**Kick-off: collaborative welding robot arm**

A rental firm wants a six-axis robot arm with a MIG/MAG torch that it can hire out to small fabrication shops. Units will be moved often, knocked, and taught by welders who have never programmed a robot. Breakdowns cost the firm more than parts do, so this is a premium product. Plan for 500 a year.

**Targets**
- 10 kg payload, torch included, at 1300 mm from shoulder axis to last wrist axis. The load's centre may lie 100 mm beyond the tool face.
- 2 m/s between seams at that reach.
- Repeatability within ±0.1 mm. After a knock or a torch change, the wire tip returns within 1 mm.
- Under 55 kg complete, so that two people can lift it.
- To work between clamps: joint bodies at most 145 mm in diameter, the last three at most 95 mm.
- 48 V DC, averaging 350 W in a usual program.
- IP66 up to the tool face, at 0 to 45 °C, among spatter and grinding dust.
- No welding current through the arm, even if the return clamp is left off.
- After a power cut at standstill, the wire tip sinks 50 mm at most.
- People work beside it: ISO 10218-1 and ISO/TS 15066 apply. The welder teaches it by hand, at the torch.
- The depot can exchange any joint's drive within a working day, using hand tools.

**It must fit**
- welding tables with four M16 threads on 225 × 300 mm;
- the firm's stands, with four M8 on a 170 mm circle;
- tools to ISO 9409-1-50-4-M6;
- the firm's torch: 50 mm shank, about 2 kg, with a 37 mm hose conduit;
- the existing control box: CAN bus, and a cable with an M23 plug.

Processes and suppliers are open.

**Design reasoning**

## What full stretch asks of each joint

The worst case is the arm held level with the wrist turned to put the load furthest out. The load's lever about the shoulder is then 1183 + √(117² + 215²) = 1428 mm, which gives 140 N m. The links add about 123 N m, from estimated masses of 2.5 kg (upper arm), 4.8 kg (elbow drive), 2.6 kg (corner piece and forearm) and 5.4 kg (wrist).

| Joints | Holding, N m | Gear rated / peak, N m | Motor × ratio × 0.75, N m |
|---|---|---|---|
| J1, J2 | 263 at J2 | 281 / 459 | 3.3 × 120 × 0.75 = 297 |
| J3 | 119 | 140 / 217 | 1.6 × 120 × 0.75 = 144 |
| J4 to J6 | 26 at J4 | 31 / 70 | 0.45 × 100 × 0.75 = 34 |

J1 stands upright and carries no weight in torque. Speeding up at full stretch takes the shoulder to an estimated 400 N m, still to be tested. The output bearings bear static moments of 1430, 800 and 220 N m.

## Links side by side, and a stepped wrist

| Choice | Taken | Rejected |
|---|---|---|
| Elbow | Forearm 148.4 mm beside the upper arm. The tubes pass 62 mm apart, and J3 turns ±165° | Both links in one plane: the forearm meets the upper arm when folded |
| Wrist | Three equal modules, 117.15 mm apart | Three axes through one point: simpler mathematics, but drives of different kinds to stock |
| Gear | Strain wave | Planetary: 5 arcminutes of play moves the tool 1.9 mm at 1300 mm |
| Shoulder gear | Size 32 | Size 25: rated 140 N m against 263 |

Reach is 612.7 + 570.15 + 117.15 = 1300 mm.

A stock size 32 gear unit is 138 mm across. With 6 mm of housing and seal around it, the joint becomes 150 mm, over the limit. I have the units built to order from long-cup gear sets in slimmer rings, 116, 100 and 66 mm across. The joints come out at 128, 124 and 84 mm. The price is a single-source part whose ratings its maker must confirm.

## One stack inside every joint

From output to cap: output flange, gear with crossed roller bearing, bearing plate, frameless motor, bulkhead, brake, two encoders, drive board. Shaft journals, brake, encoders and board come in two sizes: one for J1 to J3, one for the wrist.

The rear motor bearing locates the shaft both ways against the gear's thrust. The front one floats on a wave washer.

An absolute 19-bit ring reads the output. One step is 2π × 1300 / 2¹⁹ = 0.016 mm at the tool. A thin tube inside the hollow motor shaft carries this ring and shields the leads.

Eleven screws and a dowel join each gear to its flange. In the wrist, friction holds about 127 N m against the gear's momentary 143. The Ø4 dowel takes the rest: 16 N m / 0.016 m = 1000 N.

## Stopping without power

A spring drops a pin between the teeth of a star that slips on the motor shaft. The star has nine teeth in J1 to J3 and six in the wrist. A disc brake would hold without free travel, but needs a larger magnet around the shaft. The pin's solenoid sits beside it.

The large clutch slips at 3.5 N m. That is 420 N m at the output before gear friction, against 263 needed. Driven backward it gives 3.5 × 120 / 0.75 = 560 N m, below the gear's momentary 892.

The cost is free travel. One tooth is 40° / 120 = 0.33° at J1 to J3 and 0.6° in the wrist. With shoulder, elbow and J4 all at their worst, the wire tip sinks about 11 + 7 + 7 = 25 mm before the teeth catch. The clutches then slip somewhat further as they stop the falling arm. If the shorted windings don't slow the fall, that is 10.7 × 263 / (560 − 263) = 9 mm at the shoulder and, likewise, 6 and 4 mm at elbow and J4. The sum is 44 mm; with six teeth in every star it would be 61 mm.

## Stiff links from simple tooling

The upper arm is a Ø88 tube with a 7 mm wall. A 10 kg load bends it by about 0.5 mm at the tool; a 4.5 mm wall would give 0.7 mm. The lightly loaded forearm, Ø84, has the 4.5 mm wall. At the shoulder's 459 N m peak, the upper tube sees about 14 MPa.

Housings number 3000 a year in three sizes. Their inner way bends from the side port round the motor sleeve to the board, which die-casting slides cannot form. Sand cores can, and bearing seats are machined afterwards.

| Pieces | Material | Process |
|---|---|---|
| Housings, foot, upper arm, corner piece, forearm | A356 | sand-cast, machined, painted |
| Caps | PC-ABS | injection-moulded |
| Motor shafts | 42CrMo4 | turned, ground |
| Output flanges | C45 (large), 7075 | turned, drilled in a jig |
| Cable tubes | stainless 303 | turned, ground, hard-chromed |
| Bearing plates, tool flange, button ring, torch holder | 6061 | turned or milled |
| Heat blocks | 6061 | sawn from extruded angle |
| Brake stars; nuts and bearing clamp rings | C45 | laser-cut, hardened; turned |
| Friction rings, keyed washers | phosphor bronze | turned, laser-cut |
| Foot plate, torch insulating disc | phenolic laminate | milled, turned |
| Foot lid, cable holders | 5052 | laser-cut |
| Gaskets, foam rings; bands; slide rings | foam; EPDM; PTFE | laser-cut; cut from tube; turned |
| Lead guards | PA12 | sintered |
| Foot plate's inserts; upper arm's window | stainless 303; acrylic | turned; laser-cut |
| Boards | FR4 | machine-placed |

Gears, motors, bearings, encoders, solenoids, seals, connectors and the torch are bought.

## Keeping welding current and water out

The arm stands on 30 mm of laminate. The foot's screws enter inserts that end 8 mm above the table, and the table washers stay 67 mm from the foot.

The firm's stands take the same plate, as a foot bolted straight on would pick up their welding current. Four M8 × 25 screws with washers, supplied with the arm, hold the plate to the stand before the foot goes on. Their heads lie 10 mm under the foot. The plate raises the arm by 30 mm and turns it by 22.5° on the stand, which is set in the controller.

At the torch, a laminate disc, six bushes and a ceramic pin separate holder and arm. The tightest place is 1 mm of air between a screw's washer and the holder disc. Conductive dust could bridge it, so insulation is measured at every return.

Each of the ten link joints has an O-ring and a rubber band over its screws. Where a joint turns, foam presses a PTFE ring against the housing. Caps sit on foam gaskets.

## Leads inside, hose outside

The 37 mm conduit cannot pass the wrist, whose motor rotor has a 26 mm bore. It runs outside, strapped to both links. Power and bus leads run through bores of 18 and 8.6 mm, from board to board.

The average draw is only 350 / 48 = 7.3 A, but the rail is fused at 30 A for peaks. With no vents, the castings must shed the heat. In J1 to J3, an aluminium block leads the transistors' 7 W into the bulkhead.

A guiding key on the tool flange and three buttons on the ring below it serve hand teaching.

## Building and repairing it

Each module is assembled, calibrated and run in on the bench. The arm then goes together from the foot upward, with the leads threaded at each step. Bands and caps close it.

For repair, three screws free a cap and expose the board. Radial screws under the bands free a whole module. One screw in each ring is off its pitch, so links fit one way only.

The torch holder's arm is screwed to its disc and clamp and bonded with heat-proof epoxy, and the three are exchanged as one. Without the resin, play would let the wire tip stray about 0.5 mm either way, and the screws could slip by 0.3 mm in their holes. What is left in the holder is the play of the disc's seats and pin, (0.078 + 0.015) × 95 / 26 + 0.015 = 0.35 mm at the wire tip, and 0.02 mm from the pin that clocks the torch: 0.37 mm either way, 0.74 mm in all. A hard knock can also shift the button ring, which has up to 0.096 mm of play each way on the tool flange's rim and turns about a dowel 25 mm off the axis. That adds 0.096 × 70 / 25 = 0.27 mm at the wire tip: 0.64 mm either way, 1.28 mm in all.

## Check against the brief

| Target | Verdict |
|---|---|
| 10 kg at 1300 mm | To be tested. On estimated masses the shoulder has 281 − 263 = 18 N m in hand at the worst wrist angle, without the hose pack; 2 kg of hose at 0.9 m would use that up. Links and hose have to be weighed before release; if they bring the shoulder above 281 N m, the hose needs a support of its own |
| 2 m/s | Top speed met by the drives: 120°/s × 1.3 m = 2.7 m/s. Speeding up takes an estimated 400 of the shoulder's 459 N m, to be tested. Beside people, contact limits may demand less; what they allow with this torch must be worked out before release |
| ±0.1 mm | To be tested |
| Tip within 1 mm after a knock or change | Missed at worst: the holder's seats and pins leave 0.74 mm in all, and a knock that shifts the button ring too makes it 1.28 mm. What the torch's own neck adds is to be tested |
| Under 55 kg | Met by estimate: 37.1 + 9 = 46.1 kg |
| Joint diameters | Met: 128 mm at most, wrist 84 mm |
| 48 V, 350 W | Voltage met: windings need 38 V at top speed. Average power to be tested |
| IP66, 0 to 45 °C | To be tested, with surface temperature. Button ring and torch, outside the sealed tool flange, are open. Caps and bands have yet to be tried against spatter and knocks |
| No welding current | To be tested with dust in the 1 mm gap; if it conducts, the six screw heads and their washers need insulating covers. Tables and stands both take the laminate plate |
| 50 mm sink | To be tested: free travel takes 25 mm, and clutch slip adds up to 19 mm if the windings don't slow the fall, 44 mm in all. The other 6 mm have to cover the pins' drop time and a weakly set clutch |
| ISO 10218-1, ISO/TS 15066 | Hand guiding: missed, as the guiding key is a plain push button, not a three-position enabling switch, and has no emergency stop beside it. Limits of travel: missed, as the end stops are in software only, which is not safety-rated. The rest is to be tested; contact is sensed from motor current, without torque sensors |
| Drive exchange in a day | To be tested |
| Fits table, stands, tools, torch and box | Met by size (M16 on 225 × 300 mm, M8 on a 170 mm circle, M6 on 50 mm, 50 mm clamp bore, straps round the 37 mm conduit, M23 socket), except that the box must also supply the brakes' own 48 V and read the emergency stop and enabling switch at the torch: to be asked of the firm, then to be tested |
| 500 a year, premium price | Processes suit the volume; not costed |

Other limits:
- For running without rest at 2000 rpm, the gears are rated at only 178, 87 and 31 N m. Fast, non-stop work at full stretch shortens their life. This stays open: hours to wear-out in a usual program have to be worked out with the gears' maker before release.
- With this torch, J6 is held between −155° and 105°, and the hose keeps J1, J4 and J5 short of their full ±360°.

Besides the weighing, tests and sums named above, three changes are still open and hold up the release; the model that follows has none of them:
1. A three-position enabling switch in place of the guiding key, with an emergency stop beside it. Both get two-channel leads along the hose, as the M23 plug has no contact free. To be worked out: where a hand reaches both at the torch while they stay clear of wrist and clamps, and which inputs of the box can take them.
2. Safety-rated end stops. All joints but J3 turn ±360°, which a fixed stop would cut short. To be worked out: either stops that are carried along for a turn, or limits that boards and box watch over two channels.
3. A closer seat for the button ring: a 63 H7 bore over a flange rim turned to h6, which tools still fit. It leaves 0.025 × 70 / 25 = 0.07 mm at the wire tip, so (0.37 + 0.07) × 2 = 0.88 mm in all.

design.py (build123d, millimetres) builds the pieces and their assembly, and ends with product, the parts list, where each made piece names the folder of its shop programs. Part 1 of 4:

FILE: design.py
"""Six-axis collaborative welding arm, 10 kg at 1300 mm, with its MIG/MAG torch and insulating foot plate."""

import functools
import math
from collections import defaultdict
from types import SimpleNamespace

from build123d import *


# ---------------------------------------------------------------- axes
SHOULDER_HEIGHT = 197  # mounting face to J2
UPPER_ARM = 612.7  # J2 to J3
FOREARM = 570.15  # J3 to J4
SHOULDER_OFFSET = 187.5  # J1 to the upper arm, sideways
ELBOW_OFFSET = 148.4  # upper arm to forearm
WRIST_OFFSET = 117.15  # J4 to J5 and J5 to J6
FLANGE_REACH = 115.3  # J5 to the flange face
POSE = (5, -8, 97, -13, 97, -128)  # J1 to J6, from the arm standing straight up; at zero the flange's dowel points to J5
TRAVEL = (360, 360, 165, 360, 360, 360)
PAYLOAD = 10  # kg, torch included

# ---------------------------------------------------------------- standard sizes
PITCH = {2: 0.4, 2.5: 0.45, 3: 0.5, 4: 0.7, 5: 0.8, 6: 1, 8: 1.25, 16: 2}
TAP_DRILL = {2: 1.6, 2.5: 2.05, 3: 2.5, 4: 3.3, 5: 4.2, 6: 5, 8: 6.8}
CLEAR = {2: 2.4, 2.5: 2.9, 3: 3.4, 4: 4.5, 5: 5.5, 6: 6.6, 8: 9, 16: 17.5}
HEAD = {2: 3.8, 2.5: 4.5, 3: 5.5, 4: 7, 5: 8.5, 6: 10, 8: 13, 16: 24}  # ISO 4762
KEY = {2: 1.5, 2.5: 2, 3: 2.5, 4: 3, 5: 4, 6: 5, 8: 6, 16: 14}
SUNK_HEAD = 2.24  # ISO 10642, times d
FIT = 0.04  # comes off pilots and bonded seats
PLATE_FIT = 0.08  # comes off a bearing plate, which the wave generator centres before the screws are drawn tight
PORT_FIT = 0.1  # comes off the spigots that join the links
BEARING_PRESS = 0.01  # k5 journals
DOWEL_PRESS = 0.02  # comes off the holes that hold a dowel
DOWEL_PLAY = 0.03  # of the holes and slots that slip over one
REAM_RUN = 1  # a blind hole goes so far past its pin
RING_PRESS, TUBE_PRESS, TUBE_PLAY = 0.02, 0.03, 0.01  # ground seats: of the motor encoder's ring, of the cable tube in its flange, and of the output encoder's hub on that tube
PLAIN_WASHER = {4: (4.3, 9, 0.8), 8: (8.4, 16, 1.6)}  # ISO 7089
SET_M, SET_L = 2, 3  # brass-tipped set screws
SEALING_WASHER = {2: (2.2, 4.5, 0.3), 3: (3.2, 6, 0.5)}  # ISO 7092, in PA6
LEAD_IN = 0.5

# ---------------------------------------------------------------- what all joints share
JOINT_GAP = 2  # housing to the next link, under the band
BAND_T = 1.5
BAND_PLAY = 0.4
BAND_STRETCH = 0.02  # a band is made so much smaller than its groove
SCREW_SINK = 0.3  # port screws lie this far under the band
INDEX_SHIFT = 5  # one port screw is off its pitch, so that a link fits one way only
SEAT_W = 1.5  # shoulder at the bottom of a socket
O_RING, O_GROOVE_DEEP, O_GROOVE_W, O_GROOVE_Z = 1.5, 1.15, 2, 1.9  # cord of a spigot's O-ring; its groove: depth from the socket's bore, width, middle behind the mouth
TICK_L, TICK_W, TICK_DEEP = 6, 1.2, 0.6  # index tick beside a port's band
SPOT_D, SPOT_DEEP, SPOT_BACK = 2, 0.8, 2.5  # drilled marks beside the bands, which stand in line at a joint's zero
FOAM_T, FOAM_ROOM = 1.5, 1  # closed-cell foam under the foot's lid, free and fitted
FACE_FOAM_T, SLIDE_T = 2.5, 1.5  # face seal of a turning joint: its foam when free, and its PTFE ring
REBATE, REBATE_LIP, SLIDE_PLAY = 1.2, 2, 0.3  # that ring's rebate in the housing's end, which is also the output flange's running gap
GASKET_T, GASKET_ROOM = 2, 1.3  # the same for the caps
POST_RECESS_D, POST_RECESS = 6.6, 1.5  # centres a cap on the tops of its posts
CAP_LIP = 0.8  # stands on the rim, outside the gasket
GASKET_INSET, GASKET_W, GASKET_BACK = 1.1, 3.6, 1.3  # the gasket's edges from the rim's, and how much further in they lie at the back
PILOT = 4  # depth of the motor shaft's pilot
OUTPUT_PILOT, NOSE_GAP, WEB_INSET = 2, 1, 4  # output flange: depth of its pilot, its room under the gear's outer ring, and how far its floor stays inside the socket
TUBE_STOP, TUBE_FLAT, TUBE_FLAT_W = 1, 0.2, 2.4  # lip in the flange on which the cable tube stops; the flat for the encoder hub's set screw
CLAMP_RING_OUT, CLAMP_RING_SLOT, CLAMP_RUN_OUT = 1.5, 3.2, 1.2  # the bearing clamp ring stands so far under the bulkhead, with four slots for its spanner; run-out of its thread there
CAM_WEB = 3
WAVE_T, WAVE_FREE, WAVE_PRESS = 0.6, 1.5, 0.2  # wave washer: fitted, free, and drawn into its bearing
SEAL_W, SEAL_PRESS = 4, 0.2
BUS_D, CABLE_SIDES, CABLE_GRIP = 2.5, (-2.4, 3.6), 0.2  # bus lead; places of power and bus lead in their way; what a grommet's holes lack
PLUG_L, PLUG_RIM = 4, 1.5  # rubber plug in the cable tube's output end
# Levels above the bulkhead that carries the rear motor bearing
STAR_Z, STAR_T = 1, 1.9
KEYED_T, KEYED_PLAY = 0.76, 0.2  # the washer that two flats of the shaft hold
FLATS_Z = STAR_Z + STAR_T - 0.3
SPRING_CONE = 0.2  # what is left of the disc spring's cone when it is set
THREAD_Z, NUT_T, NUT_HOLE, NUT_HOLES = 3, 3.6, 2, 4
MOTOR_RING_Z, OUTPUT_RING_Z, RING_T = 9, 15, 2.5
SHAFT_END, HUB_GAP = MOTOR_RING_Z + RING_T, 0.8
HUB_SCREW_Z, SET_ANGLE = 13.8, 180  # both set screws face the open back of the housing
BOARD_T, HOLDER_T, HOLDER_RISE = 1.6, 1.52, 10
POST_ANGLES = (45, -45, 180)
STUD = 6
SOLENOID_D, SOLENOID_Z, SOLENOID_TOP, SOLENOID_POLE = 14, 5.5, 17.5, 12
SOLENOID_M, SOLENOID_LEG, SOLENOID_SCREWS = 2.5, 7, ((1.4, -9.6), (1.4, 9.6))
PIN_D, PIN_COLLAR, PIN_PLUNGER, PIN_TAIL, PIN_KNOB = 4, 9, 7, 2, 4
PIN_TIP, PIN_Z, PIN_TOP, PIN_STROKE, PIN_PLAY = -1.5, 3.5, 32, 2.5, 0.1
PIN_SPRING_D, PIN_SPRING_L = 3.4, 4.5
READER_ANGLE, READER_GAP, READER_SPLIT, READER_TOP = -120, 0.3, 12, 16
READER_SCREWS = ((11.5, -6), (11.5, 6))
GUARD_R, GUARD_WALL, GUARD_ANGLE, GUARD_HOOD, GUARD_SCREW = 22.3, 1.2, 33, (16, 4), (25.7, -25)  # wrist only; the hood's inner radius and level
GUARD_TUBE_D, GUARD_TUBE_L, GUARD_BORE, GUARD_SPIGOT = 6, 12, 3.4, 2
BLOCK_X, BLOCK_L, BLOCK_Y, BLOCK_LEG, BLOCK_SHELF = -6, 21, (16, 41.5), 10, 4  # heat block under the bridge of J1 to J3
BLOCK_SCREWS, BLOCK_SEAT, PAD_T = ((-1.5, 37.5), (10.5, 37.5)), 10.5, 2.5

# Plugs: length, width, height of the socket, height with the plug in. A motor plug is too wide for a bus socket, a bus plug too long for a motor socket
PLUGS = {"Arm bus": (18, 6.5, 7, 11), "Arm motor": (16, 8, 7, 11), "Wrist bus": (11.5, 4.5, 5, 8), "Wrist motor": (10, 5.5, 5, 8), "Brake": (5, 3.6, 4, 6), "Encoder": (7.5, 4.4, 4, 6)}


def ball_bearing(number, journal, bearing_d, bearing_w, inner_d, outer_bore):
    return SimpleNamespace(**locals())


BEARINGS = BEARING_35, BEARING_20 = ball_bearing(61807, 35, 47, 7, 39, 43), ball_bearing(61704, 20, 27, 4, 22.6, 24.6)

# Shaft, brake, encoders and board are of one size in J1 to J3 and of another in the wrist
ARM = SimpleNamespace(
    name="Arm", **vars(BEARING_35), clamp_m=50, clamp_pitch=0.75, clamp_l=4, shaft_bore=22, ring_seat=32, ring_d=44,
    tube_d=20.6, tube_bore=18, tube_seat=20, tube_boss=3, tube_seal_d=26, tube_seal_w=4,
    seal_d=42, plate_t=5, lip=1.9, end_turn=6, spring_t=1, spring_free=1.6, flats=33, teeth=9, tooth_w=6, spread=1,
    cam_pcd=28.5, cam_m=3, cam_l=8, pin_r=32, pin_angle=140, post_r=38, post_m=3, post_af=5.5, board_z=25, holder_arm=9,
    board_r=44, board_flat=34, lead=(39, 13), lead_hole=8, lead_deep=0.5, lead_d=5.4, bend=9, drop=(39, -10, 25), over=(-2, 8),
    sockets={"tube": (-13, 26, 65), "port": (4, -27, 0), "motor": (5, 27, 0), "brake": (-33, 15, 65), "encoder": (-21, -29, -36)})
WRIST = SimpleNamespace(
    name="Wrist", **vars(BEARING_20), clamp_m=30, clamp_pitch=0.5, clamp_l=3, shaft_bore=12, ring_seat=18, ring_d=27,
    tube_d=11.1, tube_bore=8.6, tube_seat=10, tube_boss=1, tube_seal_d=14, tube_seal_w=3,
    seal_d=26, plate_t=3.5, lip=1.4, end_turn=4, spring_t=0.5, spring_free=1, flats=18.4, teeth=6, tooth_w=4, spread=0.66,
    cam_pcd=16, cam_m=2, cam_l=8, pin_r=23.5, pin_angle=120, post_r=25.5, post_m=2.5, post_af=5, board_z=20, holder_arm=7,
    board_r=29.5, board_flat=22.5, lead=(25.5, 18), lead_hole=5.5, lead_deep=3.8, lead_d=2.8, bend=5.5, drop=(26.2, -1, 10), over=(1, 2),
    sockets={"tube": (-17, 10.3, 60), "port": (2, -20, 0), "motor": (3, 18, 0), "brake": (-22.5, 13, 60), "encoder": (-13, -19, -36)})


def joint_size(**sizes):
    """One size of joint. z runs from the output to the cap and x to the port; the origin is where the two axes cross."""
    s = SimpleNamespace(**sizes)
    k = s.kit
    s.r = s.d / 2
    s.groove_r = s.r - BAND_T
    s.band_bore = round(2 * s.groove_r * (1 - BAND_STRETCH) - 0.05, 1)
    s.socket_depth = s.groove_l - 1
    s.room_r = s.socket / 2 - SEAT_W
    s.shoulder = s.port - s.groove_l
    s.rebate_r = s.r - REBATE_LIP
    s.z_gear = -s.drop + s.race_w  # output bearing to circular spline
    s.z_plate = s.z_gear + s.spline_l  # circular spline to bearing plate
    s.z_floor = s.z_plate - 1 - s.cup_l  # inside of the flexspline's floor
    s.z_seat = s.z_plate + k.plate_t  # floor of the gear's bore
    s.z_washer = s.z_plate + SEAL_W + 1  # floor of the front bearing's seat
    s.z_hub = s.z_washer + WAVE_T + k.bearing_w
    s.z_stack = s.z_hub + 1
    s.z_under = s.z_stack + s.stack + k.end_turn + 1
    s.z_rear = s.z_under + k.clamp_l  # the rear bearing, on its clamp ring
    s.z_deck = s.z_rear + k.bearing_w + k.lip  # top of the bulkhead
    s.z_board = s.z_deck + k.board_z
    s.z_holder = s.z_board + BOARD_T + HOLDER_RISE
    s.z_mouth = -s.drop - JOINT_GAP
    s.z_face = -s.drop - s.nose  # the gear's output, inside the next link's socket
    s.z_web = s.z_face - s.web
    s.z_tube = s.z_web - k.tube_boss
    s.z_head = s.z_seat + s.gear_grip - s.gear_l
    s.gear_thread = s.gear_grip + 2 * PITCH[s.gear_m]
    s.z_ring = s.z_seat + s.gear_thread + s.gear_m + 1  # top of the ring that takes the gear's screws
    s.hub_d = k.tube_seat + 6
    s.pilot_d = s.race_d - 2
    s.slope = math.tan(math.radians(s.rim_angle))
    return s


# Crown and brim of a cap are x, z, radius and tilt. Peak is the gear's repeated peak, and shock the most it bears in a collision. Rated stays under the gear's
# permissible average torque (281, 140, 51 N m; its figure for 2000 rpm without rest is 178, 87, 31) and under motor x ratio x 0.75 (297, 144, 34 N m).
# Amps are rated and peak: the windings give 38 V at top speed. Tilt is the output bearing's static moment. Cup, boss and cam are those of the stock long-cup sets.
# Outer sizes stand in the first three lines of each; all that follows is inside
LARGE = joint_size(
    name="Large", kit=ARM, d=128, waist=116, drop=92.5, port=SHOULDER_OFFSET - 92.5 - JOINT_GAP, groove_l=15, rim_z=18, rim_angle=36,
    crown=(-3, 68, 41, 14), brim=(-2, 63.5, 48.5, 14), cap_wall=2.5, pocket_d=9,
    crown_screws=(60, -60), skirt_screws=((57, 180, 0),), cap_m=3, cap_l=12, seat_rise=6.5, cap_post=55,
    socket=116, port_m=5, port_l=12, port_n=12, room_x=22, top_r=48, power_d=6.5,
    gear=32, ratio=120, gear_d=116, gear_pcd=106, gear_m=5, gear_l=55, gear_grip=11.5, gear_n=12, spline_l=28, race_d=82, race_w=17, nose=15, roller=5, tilt=1430,
    cup_d=81.3, cup_l=39, boss_d=52, boss_t=3.2, cam_w=12, out_pcd=62, out_m=8, out_l=20, dowel_l=16, web=8.5, rim_w=8,
    stator_d=96, gap_d=68, rotor_bore=58, stack=24, torque=3.3, amps=(18, 28), sleeve_r=52, ring_r=52, rated=281, peak=459, shock=892, speed=120,
    grams=dict(spline=1170, cup=135, cam=300, outer=640, inner=585, stack=500, windings=300, rotor=160))
MEDIUM = joint_size(
    name="Medium", kit=ARM, d=124, waist=112, drop=68.4, port=86, groove_l=15, rim_z=18, rim_angle=36,
    crown=(-4, 70, 40, 14), brim=(-3, 65.5, 47.5, 14), cap_wall=2.5, pocket_d=9,
    crown_screws=(60, -60), skirt_screws=((56.5, 180, 0),), cap_m=3, cap_l=12, seat_rise=6.5, cap_post=50,
    socket=112, port_m=5, port_l=12, port_n=12, room_x=20, top_r=46, power_d=5.4,
    gear=25, ratio=120, gear_d=100, gear_pcd=92, gear_m=4, gear_l=45, gear_grip=10.5, gear_n=12, spline_l=20, race_d=70, race_w=15, nose=15, roller=4, tilt=800,
    cup_d=63.5, cup_l=31, boss_d=40, boss_t=3, cam_w=10, out_pcd=54, out_m=6, out_l=20, dowel_l=16, web=8.5, rim_w=12,
    stator_d=84, gap_d=60, rotor_bore=51, stack=16, torque=1.6, amps=(13, 20), sleeve_r=46.5, ring_r=50.5, rated=140, peak=217, shock=395, speed=180,
    grams=dict(spline=640, cup=76, cam=130, outer=535, inner=375, stack=255, windings=180, rotor=80))
SMALL = joint_size(
    name="Small", kit=WRIST, d=84, waist=78, drop=48, port=WRIST_OFFSET - 48 - JOINT_GAP, groove_l=11.5, rim_z=4, rim_angle=41,
    crown=(-3.5, 58, 26.5, 11), brim=(0.5, 54, 33.5, 8), cap_wall=2,
    crown_screws=(), skirt_screws=((37.6, 120, 10), (37.6, -120, 10), (38.6, 0, 0)), cap_m=2, cap_l=12, seat_rise=6.5,
    socket=74, port_m=4, port_l=10, port_n=8, room_x=14, top_r=29, power_d=4,
    gear=17, ratio=100, gear_d=66, gear_pcd=59, gear_m=3, gear_l=30, gear_grip=8, gear_n=12, spline_l=13, race_d=43, race_w=11, nose=13.5, roller=3, tilt=220,
    cup_d=43.2, cup_l=24, boss_d=27, boss_t=3, cam_w=7, out_pcd=32, out_m=4, out_l=16, dowel_l=12, web=7.5, rim_w=9.5,
    stator_d=52, gap_d=33, rotor_bore=26, stack=14, torque=0.45, amps=(3.1, 6.4), sleeve_r=30, ring_r=33.4, rated=31, peak=70, shock=143, speed=180,
    grams=dict(spline=175, cup=39, cam=45, outer=136, inner=88, stack=100, windings=48, rotor=30))
STATOR_SLOTS = 18
OUT_N, CAM_N = 12, 4  # holes in the output, one of them for a dowel, and screws in the wave generator

# ---------------------------------------------------------------- plate and foot
PLATE_W, PLATE_L, PLATE_T = 320, 410, 30
PLATE_BEVEL, PLATE_BEVEL_ANGLE = 20, 30
TABLE_X, TABLE_Y, TABLE_M, TABLE_L = 225, 300, 16, 55
WASHER_D, WASHER_T = 45, 6
TABLE_TOP = TABLE_L - WASHER_T - PLATE_T  # the screws reach so far into the welding table
INSERT_D, INSERT_L, INSERT_FLANGE, INSERT_FLANGE_T, INSERT_RECESS = 12, 17, 22, 3, 11  # keeps the foot's screws 8 from the table
FOOT_D, FOOT_RIM, FOOT_NECK, FOOT_WALL, FOOT_BASE = 196, 16, 78, 6, 10
FOOT_PCD, FOOT_M, FOOT_POCKET, FOOT_SEAT = 170, 8, 20, 26  # four M8 on 170
STAND_ANGLE, STAND_BORE, STAND_DEEP = 67.5, 18, 20  # the plate's own M8 x 25 into a stand, on the same circle between inserts and dowels; their heads stay 10 under the foot
FOOT_HEIGHT = SHOULDER_HEIGHT - LARGE.drop - JOINT_GAP
FOOT_DOWEL, FOOT_DOWEL_DEEP, FOOT_SLOT, PLATE_DOWEL_DEEP = 8, 9, 10, 14
FOOT_OPENING, LID_SEAL_D, LID_D, LID_T, LID_RECESS, LID_PCD = 124, 132, 146, 1.52, 5, 138
INLET_Z, INLET_X, INLET_BOSS, INLET_THREAD, INLET_WALL = 31, 98, 32, 20, 83

# ---------------------------------------------------------------- links
UPPER_TUBE_D, FOREARM_TUBE_D = 88, 84
UPPER_WALL, CORNER_WALL, FOREARM_WALL, SPIGOT_WALL = 7, 5, 4.5, 8
UPPER_LENGTH = UPPER_ARM - LARGE.port - MEDIUM.port
UPPER_FLARE, FOREARM_FLARE = (7, 22), (13, 35)  # the flange ends and the tube begins, from the port
CORNER_PORT = 90
CORNER_DROP = ELBOW_OFFSET - MEDIUM.drop - JOINT_GAP
FOREARM_LENGTH = FOREARM - CORNER_PORT - SMALL.port
WINDOW_Z, WINDOW_L, WINDOW_W, WINDOW_T = 369, 54, 7, 2

# ---------------------------------------------------------------- tool flange: ISO 9409-1-50-4-M6
ISO_RIM, ISO_PCD, ISO_M, ISO_THREAD, ISO_RECESS, ISO_PIN = 63, 50, 6, 11, 31.5, 6
FLANGE_SEAMS, FLANGE_END = (-64, -67), -90
FLANGE_ROOM, FLANGE_STEP, FLANGE_WELL, FLANGE_FLOOR = 68, -86, 55, -98
GUIDE_Z, GUIDE_L, GUIDE_W, GUIDE_FLOOR, GUIDE_STEM = -79, 26, 13, 38, 6
BLANK_ANGLE, BLANK_SEAT = 30, 38.5
TOOL_BOARD_R, TOOL_POST_R, TOOL_POST = 26, 22, 6
TOOL_SOCKETS = {"tube": (0, -17, 0), "button": (18, 0, 90), "tool": (-13, 0, 90)}
TOOL_POST_ANGLES = (90, 210, 330)
RING_END, RING_BORE, RING_HOLE, RING_PILOT = -124.5, 71, 25, 63.1
BUTTON_Z, BUTTON_THREAD, BUTTON_SEAT, BUTTON_BEZEL = -107, 12, 41, 14
BUTTON_ANGLES = (-3, 24, 100)
BUTTON_BARREL, BUTTON_BLOCK, BUTTON_DEEP = 6, 10, 8  # behind the bezel; the back stays 1.5 outside the flange's rim
LEDGE_D, LEDGE_Z = 77, -99  # step in the ring's bore on which the buttons' leads are potted
INSULATOR_T, INSULATOR_LIP, INSULATOR_SPIGOT, INSULATOR_BORE = 2, 1, 2, 18
BUSH_BORE, BUSH_D, BUSH_L, BUSH_FLANGE, BUSH_FLANGE_T = 4.2, 6, 6.5, 10, 1
KEY_PIN, DISC_PIN_AT, DISC_PIN_DEEP = 4, (0, 26), 5
DISC_D, DISC_END, DISC_PCD, DISC_SCALLOP, DISC_SEAT, DISC_THREAD = 78, -139, 70, 11, -131.7, 8.2
HOLDER_W, HOLDER_SLOT, HOLDER_BACK, HOLDER_FRONT, HOLDER_KNEE, HOLDER_HEEL = 20, 2, -24, 14, -172, 16
HOLDER_SCREWS, HOLDER_PLAY, HOLDER_THREAD = (-14, 4), 0.05, 13.5
TORCH_AT, TORCH_TILT = (90, 0, -230), 20
CLAMP_D, CLAMP_H, CLAMP_BACK, CLAMP_TAIL, CLAMP_SLIT, CLAMP_THREAD = 72, 50, -42, 28, 2, 10.6
CLAMP_SCREW_X, CLAMP_SCREW_SEAT, CLAMP_SCREWS, TAIL_SCREWS = 29.5, 11, (-9, 16), (-14, 6)
CLAMP_CHEEK, CLAMP_PIN_X, CLAMP_PIN_DEEP, SHANK_COLLAR_D, SHANK_COLLAR_T = 3, -29.5, 6, 64, 6
SHANK_D, NECK_D, NECK_START, NECK_BEND_AT, NECK_BEND_R, NECK_BEND = 50, 26, -106, -235, 200, 15
BODY_TOP, COLLAR_TOP = 165, 218
BEAD_D, BEAD_W = 73, 4  # round the torch body's lower end
LABEL_AT, LABEL_FLAT, LABEL_RECESS = (27, 10, 98), (84, 38), (72, 28, 0.6)  # the torch body's type plate: radius, angle and level; its flat; its recess
GRIP_GROOVES, GRIP_W, GRIP_DEEP = (-42, -56), 1.5, 0.5  # of the gas nozzle

# ---------------------------------------------------------------- hose pack
HOSE_D = 37  # the conduit's corrugations are left smooth
STRAP_Z, STRAP_W, STRAP_T, STRAP_HOSE = 268, 40, 2, (-64, -8)
TIE_Z, TIE_W, TIE_T, TIE_HOSE = 166, 20, 1.5, (-58, 42)


# ================================================================ helpers
def polar(r, angle):
    return r * math.cos(math.radians(angle)), r * math.sin(math.radians(angle))


def circle_of(pcd, count, start=None):
    start = 180 / count if start is None else start
    return [polar(pcd / 2, start + 360 * i / count) for i in range(count)]


def half_section(points):
    """A sketch in the XZ plane through (radius, z), to revolve about Z."""
    with BuildSketch(Plane.XZ) as sketch:
        Polygon(*points, align=None)
    return sketch.sketch


def turned(points):
    with BuildPart() as part:
        revolve(half_section(points), Axis.Z)
    return part.part


def sleeve(bore, d, z0, z1):
    return turned([(bore / 2, z0), (d / 2, z0), (d / 2, z1), (bore / 2, z1)])


def drill_depth(m, depth):
    return depth + 2 * PITCH[m]


@functools.cache
def tapped(m, depth):
    """A blind tapped hole, down from z = 0."""
    core, deep = TAP_DRILL[m] / 2, drill_depth(m, depth)
    return turned([(0, 0), (m / 2, 0), (m / 2, -depth), (core, -depth), (core, -deep), (0, -deep - 0.6 * core)])


def radial(r, angle, z):
    """A place on a round wall, its z pointing outward."""
    return Rot(0, 0, angle) * Pos(r, 0, z) * Rot(0, 90, 0)


def port_screws(s):
    """The heads of a port's screws, about a mouth whose z points out of the socket."""
    return [radial(s.groove_r - SCREW_SINK, (i + 0.5) * 360 / s.port_n + INDEX_SHIFT * (i == 0), -s.groove_l / 2) for i in range(s.port_n)]


def port_mouth(length):
    return Pos(length, 0, 0) * Rot(0, 90, 0)


def socket_bore(s):
    return [(s.socket / 2 + LEAD_IN, 0), (s.socket / 2, -LEAD_IN), (s.socket / 2, -s.socket_depth), (s.room_r, -s.socket_depth)]


def socket_groove(s):
    return [(s.groove_r - LEAD_IN, 0), (s.groove_r, -LEAD_IN), (s.groove_r, -s.groove_l)]


def socket_holes(s):
    """Countersunk holes of a socket, to subtract."""
    sink, hole, wall = SUNK_HEAD * s.port_m / 2, CLEAR[s.port_m] / 2, s.groove_r - s.socket / 2
    cone = turned([(0, 0.5), (sink + 0.5, 0.5), (hole, hole - sink), (hole, -wall - 1), (0, -wall - 1)])
    return [place * cone for place in port_screws(s)]


def socket_ring(s):
    """The end of a link that takes a spigot and carries a band."""
    with BuildPart() as ring:
        revolve(half_section([*socket_groove(s)[::-1], *socket_bore(s), (s.room_r, -s.groove_l)]), Axis.Z)
        add(socket_holes(s), mode=Mode.SUBTRACT)
    return ring.part


def spigot_taps(s):
    """Where the port's screws enter a spigot."""
    return [place * Pos(0, 0, s.socket / 2 - s.groove_r + SCREW_SINK) for place in port_screws(s)]


def seal_groove(s):
    """For a spigot's O-ring, about the mouth of its socket; to subtract."""
    return sleeve(s.socket - 2 * O_GROOVE_DEEP, s.socket + 1, -O_GROOVE_Z - O_GROOVE_W / 2, -O_GROOVE_Z + O_GROOVE_W / 2)


def o_ring_bore(s):
    return round(s.socket - 2 * O_RING)


def make_o_ring(s):
    with BuildPart() as part:
        Torus((o_ring_bore(s) + O_RING) / 2, O_RING / 2)
    return part.part


def spot():
    """A drilled mark, to subtract."""
    return sleeve(0, SPOT_D, -SPOT_DEEP, SPOT_DEEP)


def elbow(r, waist, drop, length, steps=((0, 0), (0.25, 0), (0.5, 0.3), (0.75, 0.65))):
    """One smooth skin from a circle at z = -drop to one at x = length, drawn in toward waist where the axes cross.
    Each step is a guiding ellipse: how far it lies toward the mitre, and how much of the narrowing it has."""
    barrel = [(r - (r - waist) * narrow, far) for far, narrow in (*steps, (1, 1))]
    guides = [((w, far * (drop - waist) - drop), (-w, far * (drop + waist) - drop), w) for w, far in barrel]
    guides += [((length - far * (length - waist), -w), (length - far * (length + waist), w), w) for w, far in barrel[-2::-1]]
    halves = [Face.make_bezier_surface([[(a[0], 0, a[1]), (a[0], 2 * side * w, a[1]), (b[0], 2 * side * w, b[1]), (b[0], 0, b[1])] for a, b, w in guides], [[1, 1 / 3, 1 / 3, 1]] * len(guides)) for side in (1, -1)]
    rims = [[half.edges().sort_by(axis)[end] for half in halves] for axis, end in ((Axis.Z, 0), (Axis.X, -1))]
    return Solid(Shell([*halves, *[Face(Wire(rim)) for rim in rims]])).fix()


def closed(points):
    return Wire([Edge.make_spline([Vector(p) for p in points], periodic=True, parameters=list(range(len(points) + 1)))])


def ruled(wires):
    """A solid of straight walls from each closed curve to the next."""
    walls = [Face.make_surface_from_curves(a.edge(), b.edge()) for a, b in zip(wires, wires[1:])]
    return Solid(Shell([Face(wires[0]), *walls, Face(wires[-1])])).fix()


# ================================================================ joint housings and caps
def rim_plane(s, lift=0):
    """The slanting face on which the cap sits."""
    return Plane(Pos(0, 0, s.rim_z) * Rot(0, -s.rim_angle, 0) * Pos(0, 0, lift))


def rim_height(s, x, lift=0):
    return s.rim_z + s.slope * x + lift / math.cos(math.radians(s.rim_angle))


SIZES = {s.name: s for s in (LARGE, MEDIUM, SMALL)}


@functools.cache
def housing_skin(name):
    s = SIZES[name]
    return elbow(s.r, s.waist / 2, s.drop, s.shoulder)


@functools.cache
def rim_radii(name):
    """The rim's distance from the joint's axis, every 10 degrees."""
    s = SIZES[name]
    radii = []
    for i in range(19):
        c, n = polar(1, 10 * i + 0.01)
        ray = Axis((0, 0, s.rim_z), (c, n, s.slope * c))
        hits = [p for p, _ in housing_skin(name).find_intersection_points(ray) if p.X * c + p.Y * n > 0]
        radii.append(min(math.hypot(p.X, p.Y) for p in hits))
    return radii + radii[-2:0:-1]


def rim_outline(s, inset):
    """The rim in its own plane. An inset grows toward the back, where the cap's wall leans over it."""
    stretch = 1 / math.cos(math.radians(s.rim_angle))
    points = [Vector(x * stretch, y) for x, y in (polar(r, 10 * i) for i, r in enumerate(rim_radii(s.name)))]
    along = [(points[(i + 1) % len(points)] - points[i - 1]).normalized() for i in range(len(points))]
    insets = [inset + GASKET_BACK * min(t.Y, 0) ** 2 for t in along]
    return [(p.X - by * t.Y, p.Y + by * t.X) for p, t, by in zip(points, along, insets)]


def motor_sleeve(s):
    """Carries gear, stator and rear bearing inside the barrel; it rises through the rim at the back"""
    steps = [(s.gear_d / 2 + 2, s.z_gear), (s.gear_d / 2 + 2, s.z_seat + 1.5), (s.ring_r, s.z_seat + 3)] if s is SMALL else [(s.ring_r, s.z_gear)]
    ring = [(s.ring_r, s.z_ring - (s.ring_r - s.sleeve_r) / 2), (s.sleeve_r, s.z_ring + (s.ring_r - s.sleeve_r) / 2)] if s.ring_r > s.sleeve_r else []
    return turned([(0, s.z_gear), *steps, *ring, (s.sleeve_r, s.z_deck), (0, s.z_deck)])


def skirt_screws(s):
    """The seat of each cap screw that goes into the rim; it may lean outward."""
    seats = []
    for r, angle, lean in s.skirt_screws:
        x, y = polar(r, angle)
        seats.append(Pos(x, y, rim_height(s, x) + s.seat_rise) * Rot(0, 0, angle) * Rot(0, lean, 0))
    return seats


def spot_depth(s):
    """From a cap screw's seat to the spot face in the rim."""
    return round(s.seat_rise + s.slope * s.cap_m * 0.7, 1)


def skirt_thread(s):
    return round(s.cap_l - SEALING_WASHER[s.cap_m][2] - spot_depth(s) + 2 * PITCH[s.cap_m], 1)


@functools.cache
def housing_room(name):
    """The cored way from the port to the board"""
    s = SIZES[name]
    wall = s.gear_d / 2 + 4
    with BuildPart() as room:
        with Locations(port_mouth(s.room_x)):
            Cylinder(s.room_r, s.port + 10 - s.room_x, align=(Align.CENTER, Align.CENTER, Align.MIN))
        split(bisect_by=rim_plane(s, -4), keep=Keep.BOTTOM)
        revolve(half_section([(0, -s.drop), (wall, -s.drop), (wall, s.z_seat + 2), (s.gear_pcd / 2 + s.gear_m / 2 + 3, s.z_ring - 2), (s.sleeve_r + 0.3, s.z_ring + 4), (s.sleeve_r + 0.3, s.z_deck - 2),
                              (s.sleeve_r - 1, s.z_deck), (0, s.z_deck)]), Axis.Z, mode=Mode.SUBTRACT)
        for seat in skirt_screws(s):
            if seat.position.X > 0:
                with Locations(seat * Pos(0, 0, -s.cap_l - 4)):
                    Cylinder(4, 20, align=(Align.CENTER, Align.CENTER, Align.MIN), mode=Mode.SUBTRACT)
        with Locations((0, 0, s.z_deck)):
            Cylinder(s.top_r, s.r + 10, align=(Align.CENTER, Align.CENTER, Align.MIN))
    return room.part


def clamp_thread_end(s):
    """The thread of the bearing clamp ring runs out before the bearing's seat."""
    return s.z_rear - CLAMP_RUN_OUT


def housing_rebate(s):
    return [(s.rebate_r, -s.drop), (s.rebate_r, REBATE - s.drop)]


def housing_bore(s):
    """From the rebate inward: gear, stator, end turns, clamp ring, rear bearing"""
    k, mouth, back, core = s.kit, REBATE - s.drop, s.z_stack + s.stack, (s.kit.clamp_m - s.kit.clamp_pitch) / 2
    return [(s.gear_d / 2 + LEAD_IN, mouth), (s.gear_d / 2, mouth + LEAD_IN), (s.gear_d / 2, s.z_seat), (s.stator_d / 2 + LEAD_IN, s.z_seat), (s.stator_d / 2, s.z_seat + LEAD_IN),
            (s.stator_d / 2, back), (s.stator_d / 2 - 1.5, back), (s.stator_d / 2 - 1.5, s.z_under), (core, s.z_under), (core, s.z_rear), (k.bearing_d / 2 + 0.3, s.z_rear),
            (k.bearing_d / 2, s.z_rear + 0.3), (k.bearing_d / 2, s.z_deck - k.lip), (k.outer_bore / 2, s.z_deck - k.lip), (k.outer_bore / 2, s.z_deck)]


def solenoid_place(s):
    return Rot(0, 0, s.kit.pin_angle) * Pos(s.kit.pin_r, 0, s.z_deck)


def reader_place(s):
    return Rot(0, 0, READER_ANGLE) * Pos(s.kit.ring_d / 2 + READER_GAP, 0, s.z_deck)


def deck_holes(s):
    """Tapped holes in the bulkhead, by thread and depth"""
    k, on = s.kit, lambda place, screws: [tuple((place * Pos(xy)).position)[:2] for xy in screws]
    posts = [polar(k.post_r, a) for a in (*POST_ANGLES, *s.crown_screws)]
    return [(2, 5.2, on(reader_place(s), READER_SCREWS)),
            (SOLENOID_M, 6, on(solenoid_place(s), SOLENOID_SCREWS) + [polar(*GUARD_SCREW)] * (k is WRIST)),
            (k.post_m, STUD + 1, posts + list(BLOCK_SCREWS) * (k is ARM))]


def lead_hole_depth(s):
    return s.z_deck - s.z_under + s.kit.lead_deep


def tick_place(s):
    return Pos(s.shoulder - TICK_L / 2 - 0.5, 0, s.r - TICK_DEEP)


def zero_spot(s):
    return radial(s.r, 0, SPOT_BACK - s.drop)


def make_housing(s):
    k = s.kit
    with BuildPart() as part:
        add(housing_skin(s.name))
        split(bisect_by=rim_plane(s), keep=Keep.BOTTOM)
        add(motor_sleeve(s))
        add(housing_room(s.name), mode=Mode.SUBTRACT)
        add(port_mouth(s.port) * socket_ring(s))
        revolve(half_section([(0, -s.drop), *housing_rebate(s), *housing_bore(s), (0, s.z_deck)]), Axis.Z, mode=Mode.SUBTRACT)
        add(sleeve(0, k.clamp_m, s.z_under, clamp_thread_end(s)), mode=Mode.SUBTRACT)
        with Locations([Pos(x, y, s.z_seat) * Rot(180, 0, 0) for x, y in circle_of(s.gear_pcd, s.gear_n)]):
            add(tapped(s.gear_m, s.gear_thread), mode=Mode.SUBTRACT)
        for m, depth, places in deck_holes(s):
            with Locations([(x, y, s.z_deck) for x, y in places]):
                add(tapped(m, depth), mode=Mode.SUBTRACT)
        with Locations(solenoid_place(s)):
            Hole((PIN_D + PIN_PLAY) / 2, PIN_STROKE - PIN_TIP)  # guides the brake pin's nose over the whole stroke, and stops it
        with Locations((*polar(*k.lead), s.z_deck)):
            Hole(k.lead_hole / 2, lead_hole_depth(s))  # motor leads
        with BuildSketch(Plane(tick_place(s))):
            SlotOverall(TICK_L, TICK_W)
        extrude(amount=2 * TICK_DEEP, mode=Mode.SUBTRACT)
        add(zero_spot(s) * spot(), mode=Mode.SUBTRACT)
        for seat in skirt_screws(s):
            add(seat * Pos(0, 0, -spot_depth(s)) * tapped(s.cap_m, skirt_thread(s)), mode=Mode.SUBTRACT)
            add(seat * sleeve(0, s.cap_m + 0.5, -spot_depth(s), 0), mode=Mode.SUBTRACT)
    return part.part


def cap_ring(ring, inset=0, down=0):
    x, z, r, tilt = ring
    return [(Pos(x, 0, z) * Rot(0, -tilt, 0) * Pos(*polar(r - inset, 10 * i), -down)).position for i in range(36)]


def cap_form(s, wall=0):
    """The cap's outside, or the room under it: a skirt from the rim to the brim, a bevel, and a crown that slopes to the back."""
    base = []
    for i, (radius, top) in enumerate(zip(rim_radii(s.name), cap_ring(s.brim))):
        c, n = polar(1, 10 * i)
        run, rise = math.hypot(top.X, top.Y) - radius, top.Z - rim_height(s, radius * c)
        inward = (wall * math.hypot(run, rise) + run * bool(wall)) / (rise - run * s.slope * c)
        base.append(((radius - inward) * c, (radius - inward) * n, rim_height(s, (radius - inward) * c) - bool(wall)))
    return ruled([closed(base), closed(cap_ring(s.brim, 0.9 * wall, 0.55 * wall)), closed(cap_ring(s.crown, 0.3 * wall, wall))])


def crown_screws(s):
    return [Pos(*polar(s.kit.post_r, a), s.z_deck + s.cap_post + s.cap_wall) for a in s.crown_screws]


def leans(seat):
    return Plane(seat).z_dir.Z < 0.9999


def skirt_pocket(s):
    return SEALING_WASHER[s.cap_m][1] + 0.3


def cap_pockets(s):
    """Screw pockets with their holes, drafted where the mould forms them."""
    shapes = []
    for seat, d in [(seat, s.pocket_d) for seat in crown_screws(s)] + [(seat, skirt_pocket(s)) for seat in skirt_screws(s)]:
        hole, rise, draft = CLEAR[s.cap_m] / 2, s.crown[1] + 20 - seat.position.Z, 0 if leans(seat) else 0.018
        shapes.append(seat * turned([(0, -10), (hole - 8 * draft, -10), (hole + 2 * draft, 0), (d / 2, 0), (d / 2 + draft * rise, rise), (0, rise)]))
    return shapes


def cap_room(s):
    """The room under the cap, less the walls of its screw pockets, and the rebate for the gasket."""
    with BuildPart() as room:
        add(cap_form(s, s.cap_wall))
        for seat in crown_screws(s):
            recess = [(0, -s.cap_wall), (POST_RECESS_D / 2, -s.cap_wall), (POST_RECESS_D / 2 + LEAD_IN, -s.cap_wall - POST_RECESS)]
            add(seat * turned([*recess, (s.pocket_d / 2 + 1.4, -s.cap_wall - POST_RECESS), (s.pocket_d / 2 + 2, 25), (0, 25)]), mode=Mode.SUBTRACT)
        for seat in skirt_screws(s):
            r = HEAD[s.cap_m] / 2 + 1.45
            add(Pos(seat.position) * turned([(0, -15), (r - 0.2, -15), (r + 1.35, 70), (0, 70)]), mode=Mode.SUBTRACT)
        add(cap_form(s, CAP_LIP).split(rim_plane(s, GASKET_ROOM), Keep.BOTTOM))
    return room.part


def make_cap(s):
    with BuildPart() as part:
        add(cap_form(s))
        add(cap_room(s), mode=Mode.SUBTRACT)
        add(cap_pockets(s), mode=Mode.SUBTRACT)
    return part.part


def make_gasket(s):
    """Self-adhesive foam in the cap's rebate, with a ring round each screw that goes into the rim"""
    middle = rim_plane(s, GASKET_T / 2)
    ears = [middle.to_local_coords(middle.intersect(Axis(seat))) for seat in skirt_screws(s)]
    ears, hole, web = [(p.X, p.Y) for p in ears], s.cap_m / 2 + 0.3, 1.8
    with BuildPart() as part:
        with BuildSketch():
            add(Face(closed(rim_outline(s, GASKET_W))))
            with Locations(ears):
                Circle(hole + web, mode=Mode.SUBTRACT)
            with Locations([p for p in ears if p[0] > 0]):
                Rectangle(s.r, 2 * (hole + web), align=(Align.MIN, Align.CENTER), mode=Mode.SUBTRACT)
            with Locations(ears):
                Circle(hole)
        opening = extrude(amount=GASKET_T, mode=Mode.PRIVATE)
        extrude(Face(closed(rim_outline(s, GASKET_INSET))), GASKET_T, dir=(0, 0, 1))
        add(opening, mode=Mode.SUBTRACT)
    return part.part


def make_sealing_washer(m):
    """Under a screw whose hole leads into the sealed room"""
    bore, d, thick = SEALING_WASHER[m]
    return sleeve(bore, d, 0, thick)


def make_plain_washer(m):
    bore, d, thick = PLAIN_WASHER[m]
    return sleeve(bore, d, 0, thick)


def make_band(s):
    """Rubber band over a port's screws and its gap."""
    return sleeve(s.band_bore, s.d, -s.groove_l, JOINT_GAP - BAND_PLAY)


def slide_ring_profile(s):
    inner, outer, top = s.socket / 2 + 0.2, s.rebate_r - SLIDE_PLAY, JOINT_GAP + REBATE
    return [(inner, top - SLIDE_T), (outer, top - SLIDE_T), (outer, top), (inner, top)]


def make_slide_ring(s):
    """PTFE face seal of a turning joint, in the housing's rebate"""
    return turned(slide_ring_profile(s))


def make_foam_ring(s):
    """Presses the slide ring into its rebate. It is squeezed by 0.8; all tolerances together change that by 0.33 at most"""
    return sleeve(s.socket + 0.1, s.band_bore, 0, FACE_FOAM_T)


# ================================================================ made parts inside a joint
def flange_outside(s):
    """From the rim to the boss: the spigot, the face that stops in the socket, and the floor."""
    r, end, floor, boss = (s.socket - PORT_FIT) / 2, s.z_mouth - s.socket_depth, s.socket / 2 - WEB_INSET, s.hub_d / 2 + 1
    return [(r - 0.3, -s.drop), (r, -s.drop - 0.3), (r, end + LEAD_IN), (r - LEAD_IN, end), (floor, end), (floor, s.z_web + 1), (floor - 1, s.z_web), (boss, s.z_web), (boss, s.z_tube)]


def flange_well(s):
    """Takes the nose of the gear; its pilot centres the flange on the output."""
    well, pilot, step = s.socket / 2 - s.rim_w, s.pilot_d / 2, s.z_face + OUTPUT_PILOT
    return [(well + LEAD_IN, -s.drop), (well, -s.drop - LEAD_IN), (well, step), (pilot + 0.3, step), (pilot, step - 0.3), (pilot, s.z_face)]


def flange_tube_seat(s):
    seat, lip = s.kit.tube_seat / 2, s.kit.tube_bore / 2 + 0.2
    return [(seat + 0.3, s.z_face), (seat, s.z_face - 0.3), (seat, s.z_tube + TUBE_STOP), (lip, s.z_tube + TUBE_STOP), (lip, s.z_tube)]


def output_holes(s):
    """The dowel's place, and the screws'. Of class 12.9, at 37, 15 and 4.5 N m, these hold 1020, 490 and 127 N m at their least preload."""
    dowel, *screws = circle_of(s.out_pcd, OUT_N, 0)
    return dowel, screws


def make_output_flange(s):
    """A cup round the gear's output bearing. Pilot, face and tube seat are bored in one chucking."""
    dowel, screws = output_holes(s)
    with BuildPart() as part:
        revolve(half_section([*flange_outside(s)[::-1], *flange_well(s), *flange_tube_seat(s)]), Axis.Z)
        add(Pos(0, 0, s.z_mouth) * seal_groove(s), mode=Mode.SUBTRACT)
        with Locations([(x, y, s.z_face) for x, y in screws]):
            Hole(CLEAR[s.out_m] / 2, s.web)
        with Locations((*dowel, s.z_face)):
            Hole((s.out_m - DOWEL_PRESS) / 2, s.web)
        with Locations([Pos(0, 0, s.z_mouth) * place for place in spigot_taps(s)]):
            add(sleeve(0, s.port_m, -s.rim_w - 1, 0), mode=Mode.SUBTRACT)
    return part.part


def tube_seal_z(s):
    """A lip seal in the motor shaft's end keeps the gear's grease from the encoders, and follows the cable tube's run-out."""
    return s.z_deck + SHAFT_END - s.kit.tube_seal_w


def cable_tube_profile(s):
    k = s.kit
    bore, seat, journal, r = k.tube_bore / 2, (k.tube_seat + TUBE_PRESS) / 2, (k.tube_seat - TUBE_PLAY) / 2, k.tube_d / 2
    end, foot, ring, top = s.z_tube + TUBE_STOP, s.z_face + 1, tube_seal_z(s) - 1, s.z_board + BOARD_T + 1
    return [(bore + 0.2, end), (seat - 0.2, end), (seat, end + 0.2), (seat, foot), (r, foot), (r, ring), (journal, ring), (journal, top - 0.2), (journal - 0.2, top),
            (bore + 0.3, top), (bore, top - 0.3), (bore, end + 0.2)]


def tube_flat(s):
    return radial((s.kit.tube_seat - TUBE_PLAY) / 2 - TUBE_FLAT, SET_ANGLE, s.z_deck + HUB_SCREW_Z)


def make_cable_tube(s):
    """Shields the harness from the motor shaft and turns the output encoder. Only the flange holds it: it is pressed in to the lip through a guide bush,
    and its far end must then run true to the flange's pilot and face within 0.1."""
    with BuildPart() as part:
        revolve(half_section(cable_tube_profile(s)), Axis.Z)
        with Locations(tube_flat(s)):
            Box(TUBE_FLAT_W, s.kit.tube_d, 1, align=(Align.CENTER, Align.CENTER, Align.MIN), mode=Mode.SUBTRACT)
    return part.part


def motor_shaft_profile(s):
    k, floor = s.kit, tube_seal_z(s)
    bore, journal, hub, collar, seat = k.shaft_bore / 2, (k.journal + BEARING_PRESS) / 2, (s.rotor_bore - FIT) / 2, k.inner_d / 2, (k.ring_seat + RING_PRESS) / 2
    front, back, ring, top, pocket = s.z_plate - 1 - shaft_pilot(s), s.z_stack + s.stack, s.z_deck + MOTOR_RING_Z, s.z_deck + SHAFT_END, k.tube_seal_d / 2
    return [(bore, front), (journal - 0.3, front), (journal, front + 0.3), (journal, s.z_hub), (collar, s.z_hub), (collar, s.z_stack), (hub - LEAD_IN, s.z_stack), (hub, s.z_stack + LEAD_IN),
            (hub, back), (hub + 1.5, back), (hub + 1.5, back + 1.5), (collar, back + 1.5), (collar, s.z_rear), (journal, s.z_rear), (journal, ring - LEAD_IN), (journal - LEAD_IN, ring), (seat, ring),
            (seat, top - 0.3), (seat - 0.3, top), (pocket + 0.3, top), (pocket, top - 0.3), (pocket, floor), (bore, floor)]


def clamp_ring_profile(k):
    """z = 0 is the face that bears on the bearing; the thread ends 0.3 short of the housing's."""
    bore, nose, r, shoulder, back = k.outer_bore / 2, k.bearing_d / 2 - 0.2, k.clamp_m / 2, -CLAMP_RUN_OUT - 0.3, -k.clamp_l - CLAMP_RING_OUT
    return [(bore, 0), (nose, 0), (nose, shoulder), (r, shoulder), (r, back), (bore, back)]


def make_clamp_ring(k):
    """Screwed in with thread lock, it clamps the rear bearing's outer ring on the bulkhead's lip. The brake nut holds the inner ring on the shaft's collar with 580, 280 or 145 N,
    so this bearing takes the wave generator's thrust (290, 175 or 85 N at peak torque) both ways, and the front one floats."""
    with BuildPart() as part:
        revolve(half_section(clamp_ring_profile(k)), Axis.Z)
        with Locations([Pos(0, 0, -k.clamp_l) * Rot(0, 0, angle) for angle in (0, 90)]):
            Box(k.clamp_m + 2, CLAMP_RING_SLOT, CLAMP_RING_OUT, align=(Align.CENTER, Align.CENTER, Align.MAX), mode=Mode.SUBTRACT)
    return part.part


def shaft_pilot(s):
    return min(PILOT, s.cam_w - CAM_WEB - 1)


def cam_thread(k):
    return k.cam_l - CAM_WEB + 2 * PITCH[k.cam_m]


def make_motor_shaft(s):
    k = s.kit
    with BuildPart() as part:
        revolve(half_section(motor_shaft_profile(s)), Axis.Z)
        with Locations([Pos(x, y, s.z_plate - 1 - shaft_pilot(s)) * Rot(180, 0, 0) for x, y in circle_of(k.cam_pcd, CAM_N)]):
            add(tapped(k.cam_m, cam_thread(k)), mode=Mode.SUBTRACT)
        with Locations((0, 0, s.z_deck + FLATS_Z)), PolarLocations(k.flats / 2, 2, SET_ANGLE + 90):
            Box(2, k.journal, MOTOR_RING_Z, align=(Align.MIN, Align.CENTER, Align.MIN), mode=Mode.SUBTRACT)
    return part.part

def bearing_plate_profile(s):
    k = s.kit
    r, hub, lip = (s.gear_d - PLATE_FIT) / 2, k.bearing_d / 2 + 2.5, k.seal_d / 2 - 1
    return [(k.seal_d / 2 + LEAD_IN, s.z_plate), (r - 0.3, s.z_plate), (r, s.z_plate + 0.3), (r, s.z_seat - 0.8), (r - 0.8, s.z_seat), (hub, s.z_seat), (hub, s.z_hub), (k.bearing_d / 2 + 0.3, s.z_hub),
            (k.bearing_d / 2, s.z_hub - 0.3), (k.bearing_d / 2, s.z_washer), (lip, s.z_washer), (lip, s.z_plate + SEAL_W), (k.seal_d / 2, s.z_plate + SEAL_W), (k.seal_d / 2, s.z_plate + LEAD_IN)]


def make_bearing_plate(s):
    """Carries the front motor bearing, which floats on its wave washer, and the grease seal; the gear's screws clamp it."""
    with BuildPart() as part:
        revolve(half_section(bearing_plate_profile(s)), Axis.Z)
        with Locations([(x, y, s.z_seat) for x, y in circle_of(s.gear_pcd, s.gear_n)]):
            Hole(CLEAR[s.gear_m] / 2, s.kit.plate_t)
    return part.part


def friction_ring_profile(k):
    return [(k.journal / 2 + 0.05, -k.lip), (k.inner_d / 2, -k.lip), (k.inner_d / 2, STAR_Z), (k.journal / 2 + 0.05, STAR_Z)]


def make_friction_ring(k):
    return turned(friction_ring_profile(k))


def make_brake_star(k):
    """The pin's collar catches its teeth. It is kept light, because the pin has to stop it dead."""
    body, tip = k.ring_d / 2 + 0.5, k.pin_r - PIN_D / 2 - 0.5
    with BuildPart() as part:
        with BuildSketch() as outline:
            with PolarLocations(tip / 2, k.teeth, k.pin_angle + 180 / k.teeth):
                Rectangle(tip + 1, k.tooth_w)
            Circle(tip, mode=Mode.INTERSECT)
            with PolarLocations(0, 1, k.pin_angle + 180 / k.teeth):
                Circle(body)
            fillet(outline.vertices().filter_by(lambda v: math.hypot(v.X, v.Y) < body + 0.1), 2)
            Circle(k.journal / 2 + 0.1, mode=Mode.SUBTRACT)
        extrude(amount=STAR_T)
    return part.part


def make_keyed_washer(k):
    """The star slips on it; the shaft's flats hold it, so that no torque reaches spring and nut."""
    with BuildPart() as part:
        with BuildSketch():
            Circle((k.journal + KEYED_PLAY) / 2)
            Rectangle(k.ring_d, k.flats + KEYED_PLAY, mode=Mode.INTERSECT)
        hole = extrude(amount=KEYED_T, mode=Mode.PRIVATE)
        Cylinder(k.ring_d / 2 + 0.5, KEYED_T, align=(Align.CENTER, Align.CENTER, Align.MIN))
        add(hole, mode=Mode.SUBTRACT)
    return part.part


def nut_z(k):
    return STAR_Z + STAR_T + KEYED_T + k.spring_t + SPRING_CONE


def nut_holes(k):
    return [radial(k.ring_d / 2, 360 * (i + 0.5) / NUT_HOLES, nut_z(k) + NUT_T / 2) for i in range(NUT_HOLES)]


def nut_screw(k):
    return radial(k.journal / 2 + SET_L, SET_ANGLE, nut_z(k) + NUT_T / 2)


def make_brake_nut(k):
    """Turned with a pin spanner until the star slips at 3.5, 1.7 or 0.5 N m (large, medium, small joint), and locked by a set screw. That holds 1.4 times the weight at full reach;
    driven backward through the gear it makes 560, 272 and 67 N m, at most 0.7 of the gear's shock torque. Unscrewed, it jacks the motor's encoder ring off."""
    with BuildPart() as part:
        add(sleeve(k.journal, k.ring_d, nut_z(k), nut_z(k) + NUT_T))
        with Locations(nut_holes(k)):
            Hole(NUT_HOLE / 2, NUT_HOLE)
        with Locations(nut_screw(k)):
            Hole(SET_M / 2, SET_L + 1)
    return part.part


def make_lead_guard():
    """Wall and hood between a wrist's brake star and the leads that pass it, with a tube for the motor's lead."""
    k, (inner, level), outer = WRIST, GUARD_HOOD, GUARD_R + GUARD_WALL
    with BuildPart() as part:
        section = half_section([(GUARD_R, 0), (outer, 0), (outer, level + GUARD_WALL), (inner, level + GUARD_WALL), (inner, level), (GUARD_R, level)])
        revolve(section.rotate(Axis.Z, -GUARD_ANGLE), Axis.Z, 2 * GUARD_ANGLE)
        with Locations(polar(*k.lead)):
            Cylinder(GUARD_TUBE_D / 2, GUARD_TUBE_L, align=(Align.CENTER, Align.CENTER, Align.MIN))
            Cylinder((k.lead_hole - 0.3) / 2, GUARD_SPIGOT, align=(Align.CENTER, Align.CENTER, Align.MAX))
            Hole(GUARD_BORE / 2, GUARD_TUBE_L)
        with Locations(polar(*GUARD_SCREW)):
            Cylinder(GUARD_TUBE_D / 2, SOLENOID_LEG, align=(Align.CENTER, Align.CENTER, Align.MIN))
            Hole(CLEAR[SOLENOID_M] / 2, SOLENOID_LEG)
    return part.part


BLOCK_TOP = ARM.board_z - PAD_T
BLOCK_SECTION = [(BLOCK_Y[1] - BLOCK_LEG, 0), (BLOCK_Y[1], 0), (BLOCK_Y[1], BLOCK_TOP), (BLOCK_Y[0], BLOCK_TOP), (BLOCK_Y[0], BLOCK_TOP - BLOCK_SHELF), (BLOCK_Y[1] - BLOCK_LEG, BLOCK_TOP - BLOCK_SHELF)]


def make_heat_block():
    """Leads the bridge's 7 W into the bulkhead, over the brake and the encoder rings: about 20 K from transistors to casting."""
    with BuildPart() as part:
        with BuildSketch(Plane.YZ.offset(BLOCK_X)):
            Polygon(*BLOCK_SECTION, align=None)
        extrude(amount=BLOCK_L)
        with Locations([(x, y, BLOCK_TOP) for x, y in BLOCK_SCREWS]):
            CounterBoreHole(CLEAR[ARM.post_m] / 2, ARM.post_m, BLOCK_TOP - BLOCK_SEAT)
    return part.part


def make_gap_pad():
    """The six transistors press 1 deep into it; the motor socket's legs are cropped as short."""
    with BuildPart() as part:
        with Locations((BLOCK_X, BLOCK_Y[0], BLOCK_TOP)):
            Box(BLOCK_L, BLOCK_Y[1] - BLOCK_Y[0], PAD_T, align=Align.MIN)
    return part.part


def make_cable_holder(k):
    """Three-armed plate over the board, with a grommet for the harness."""
    with BuildPart() as part:
        with BuildSketch():
            with Locations([Rot(0, 0, a) * Pos(k.post_r / 2, 0) for a in POST_ANGLES]):
                SlotCenterToCenter(k.post_r, k.holder_arm)
            Circle(k.tube_bore / 2 + 5.5)
            Circle(k.tube_bore / 2 + 1.5, mode=Mode.SUBTRACT)
            with Locations([polar(k.post_r, a) for a in POST_ANGLES]):
                Circle(CLEAR[k.post_m] / 2, mode=Mode.SUBTRACT)
        extrude(amount=HOLDER_T)
    return part.part


def make_drive_board(k):
    with BuildPart() as part:
        with BuildSketch():
            Circle(k.board_r)
            with Locations((k.board_flat, 0)):
                Rectangle(k.board_r, 2 * k.board_r, align=(Align.MIN, Align.CENTER), mode=Mode.SUBTRACT)
            Circle(k.tube_seat / 2 + 1, mode=Mode.SUBTRACT)
            with Locations(polar(k.pin_r, k.pin_angle)):
                Circle(PIN_KNOB / 2 + 0.6, mode=Mode.SUBTRACT)
            for angle in LARGE.crown_screws * (k is ARM):  # the cap's posts pass clear of the board
                with PolarLocations(k.board_r, 1, angle):
                    SlotCenterToCenter(2 * (k.board_r - k.post_r), POST_RECESS_D + 1, mode=Mode.SUBTRACT)
            with Locations([polar(k.post_r, a) for a in POST_ANGLES]):
                Circle(k.post_m / 2 + 0.1, mode=Mode.SUBTRACT)
        extrude(amount=BOARD_T)
    return part.part


# ================================================================ bought parts inside a joint
def race_span(s):
    """Where the output bearing's rings face each other: under the cup's floor, in the nose that reaches into the output flange."""
    return s.z_face + OUTPUT_PILOT + NOSE_GAP, s.z_floor - 2


def race(s, side):
    """The V of the crossed rollers' track."""
    r, mid, half = s.race_d / 2 + side * 0.15, sum(race_span(s)) / 2, round(s.roller / math.sqrt(2), 1)
    return [(r, mid - half), (r + half, mid), (r, mid + half)]


def make_output_bearing_outer(s):
    """The screws' heads lie round its nose, whose end holds the unit's lip seal, which is left out"""
    r, nose, skirt, (end, top) = s.race_d / 2 + 0.15, (s.gear_pcd - HEAD[s.gear_m]) / 2 - 0.3, s.cup_d / 2 + 2, race_span(s)
    with BuildPart() as part:
        revolve(half_section([(r, end), (nose - LEAD_IN, end), (nose, end + LEAD_IN), (nose, s.z_head), (s.gear_d / 2, s.z_head), (s.gear_d / 2, s.z_gear), (skirt, s.z_gear),
                              (skirt, top + 0.5), (r, top + 0.5), *race(s, 1)[::-1]]), Axis.Z)
        with Locations([(x, y, s.z_gear) for x, y in circle_of(s.gear_pcd, s.gear_n)]):
            Hole(CLEAR[s.gear_m] / 2)
    return part.part


def boss_face(s):
    return s.z_floor - s.boss_t


def make_output_bearing_inner(s):
    r, pilot, face, (end, top), (dowel, screws) = s.race_d / 2 - 0.15, (s.pilot_d - FIT) / 2, s.z_face, race_span(s), output_holes(s)
    with BuildPart() as part:
        revolve(half_section([(s.hub_d / 2, face), (pilot - 0.3, face), (pilot, face + 0.3), (pilot, end), (r, end), *race(s, -1), (r, top), (s.boss_d / 2, top),
                              (s.boss_d / 2, boss_face(s)), (s.hub_d / 2, boss_face(s))]), Axis.Z)
        with Locations([(x, y, top) for x, y in screws]):
            Hole(s.out_m / 2)
        with Locations((*dowel, top)):
            Hole((s.out_m + DOWEL_PLAY) / 2)
    return part.part
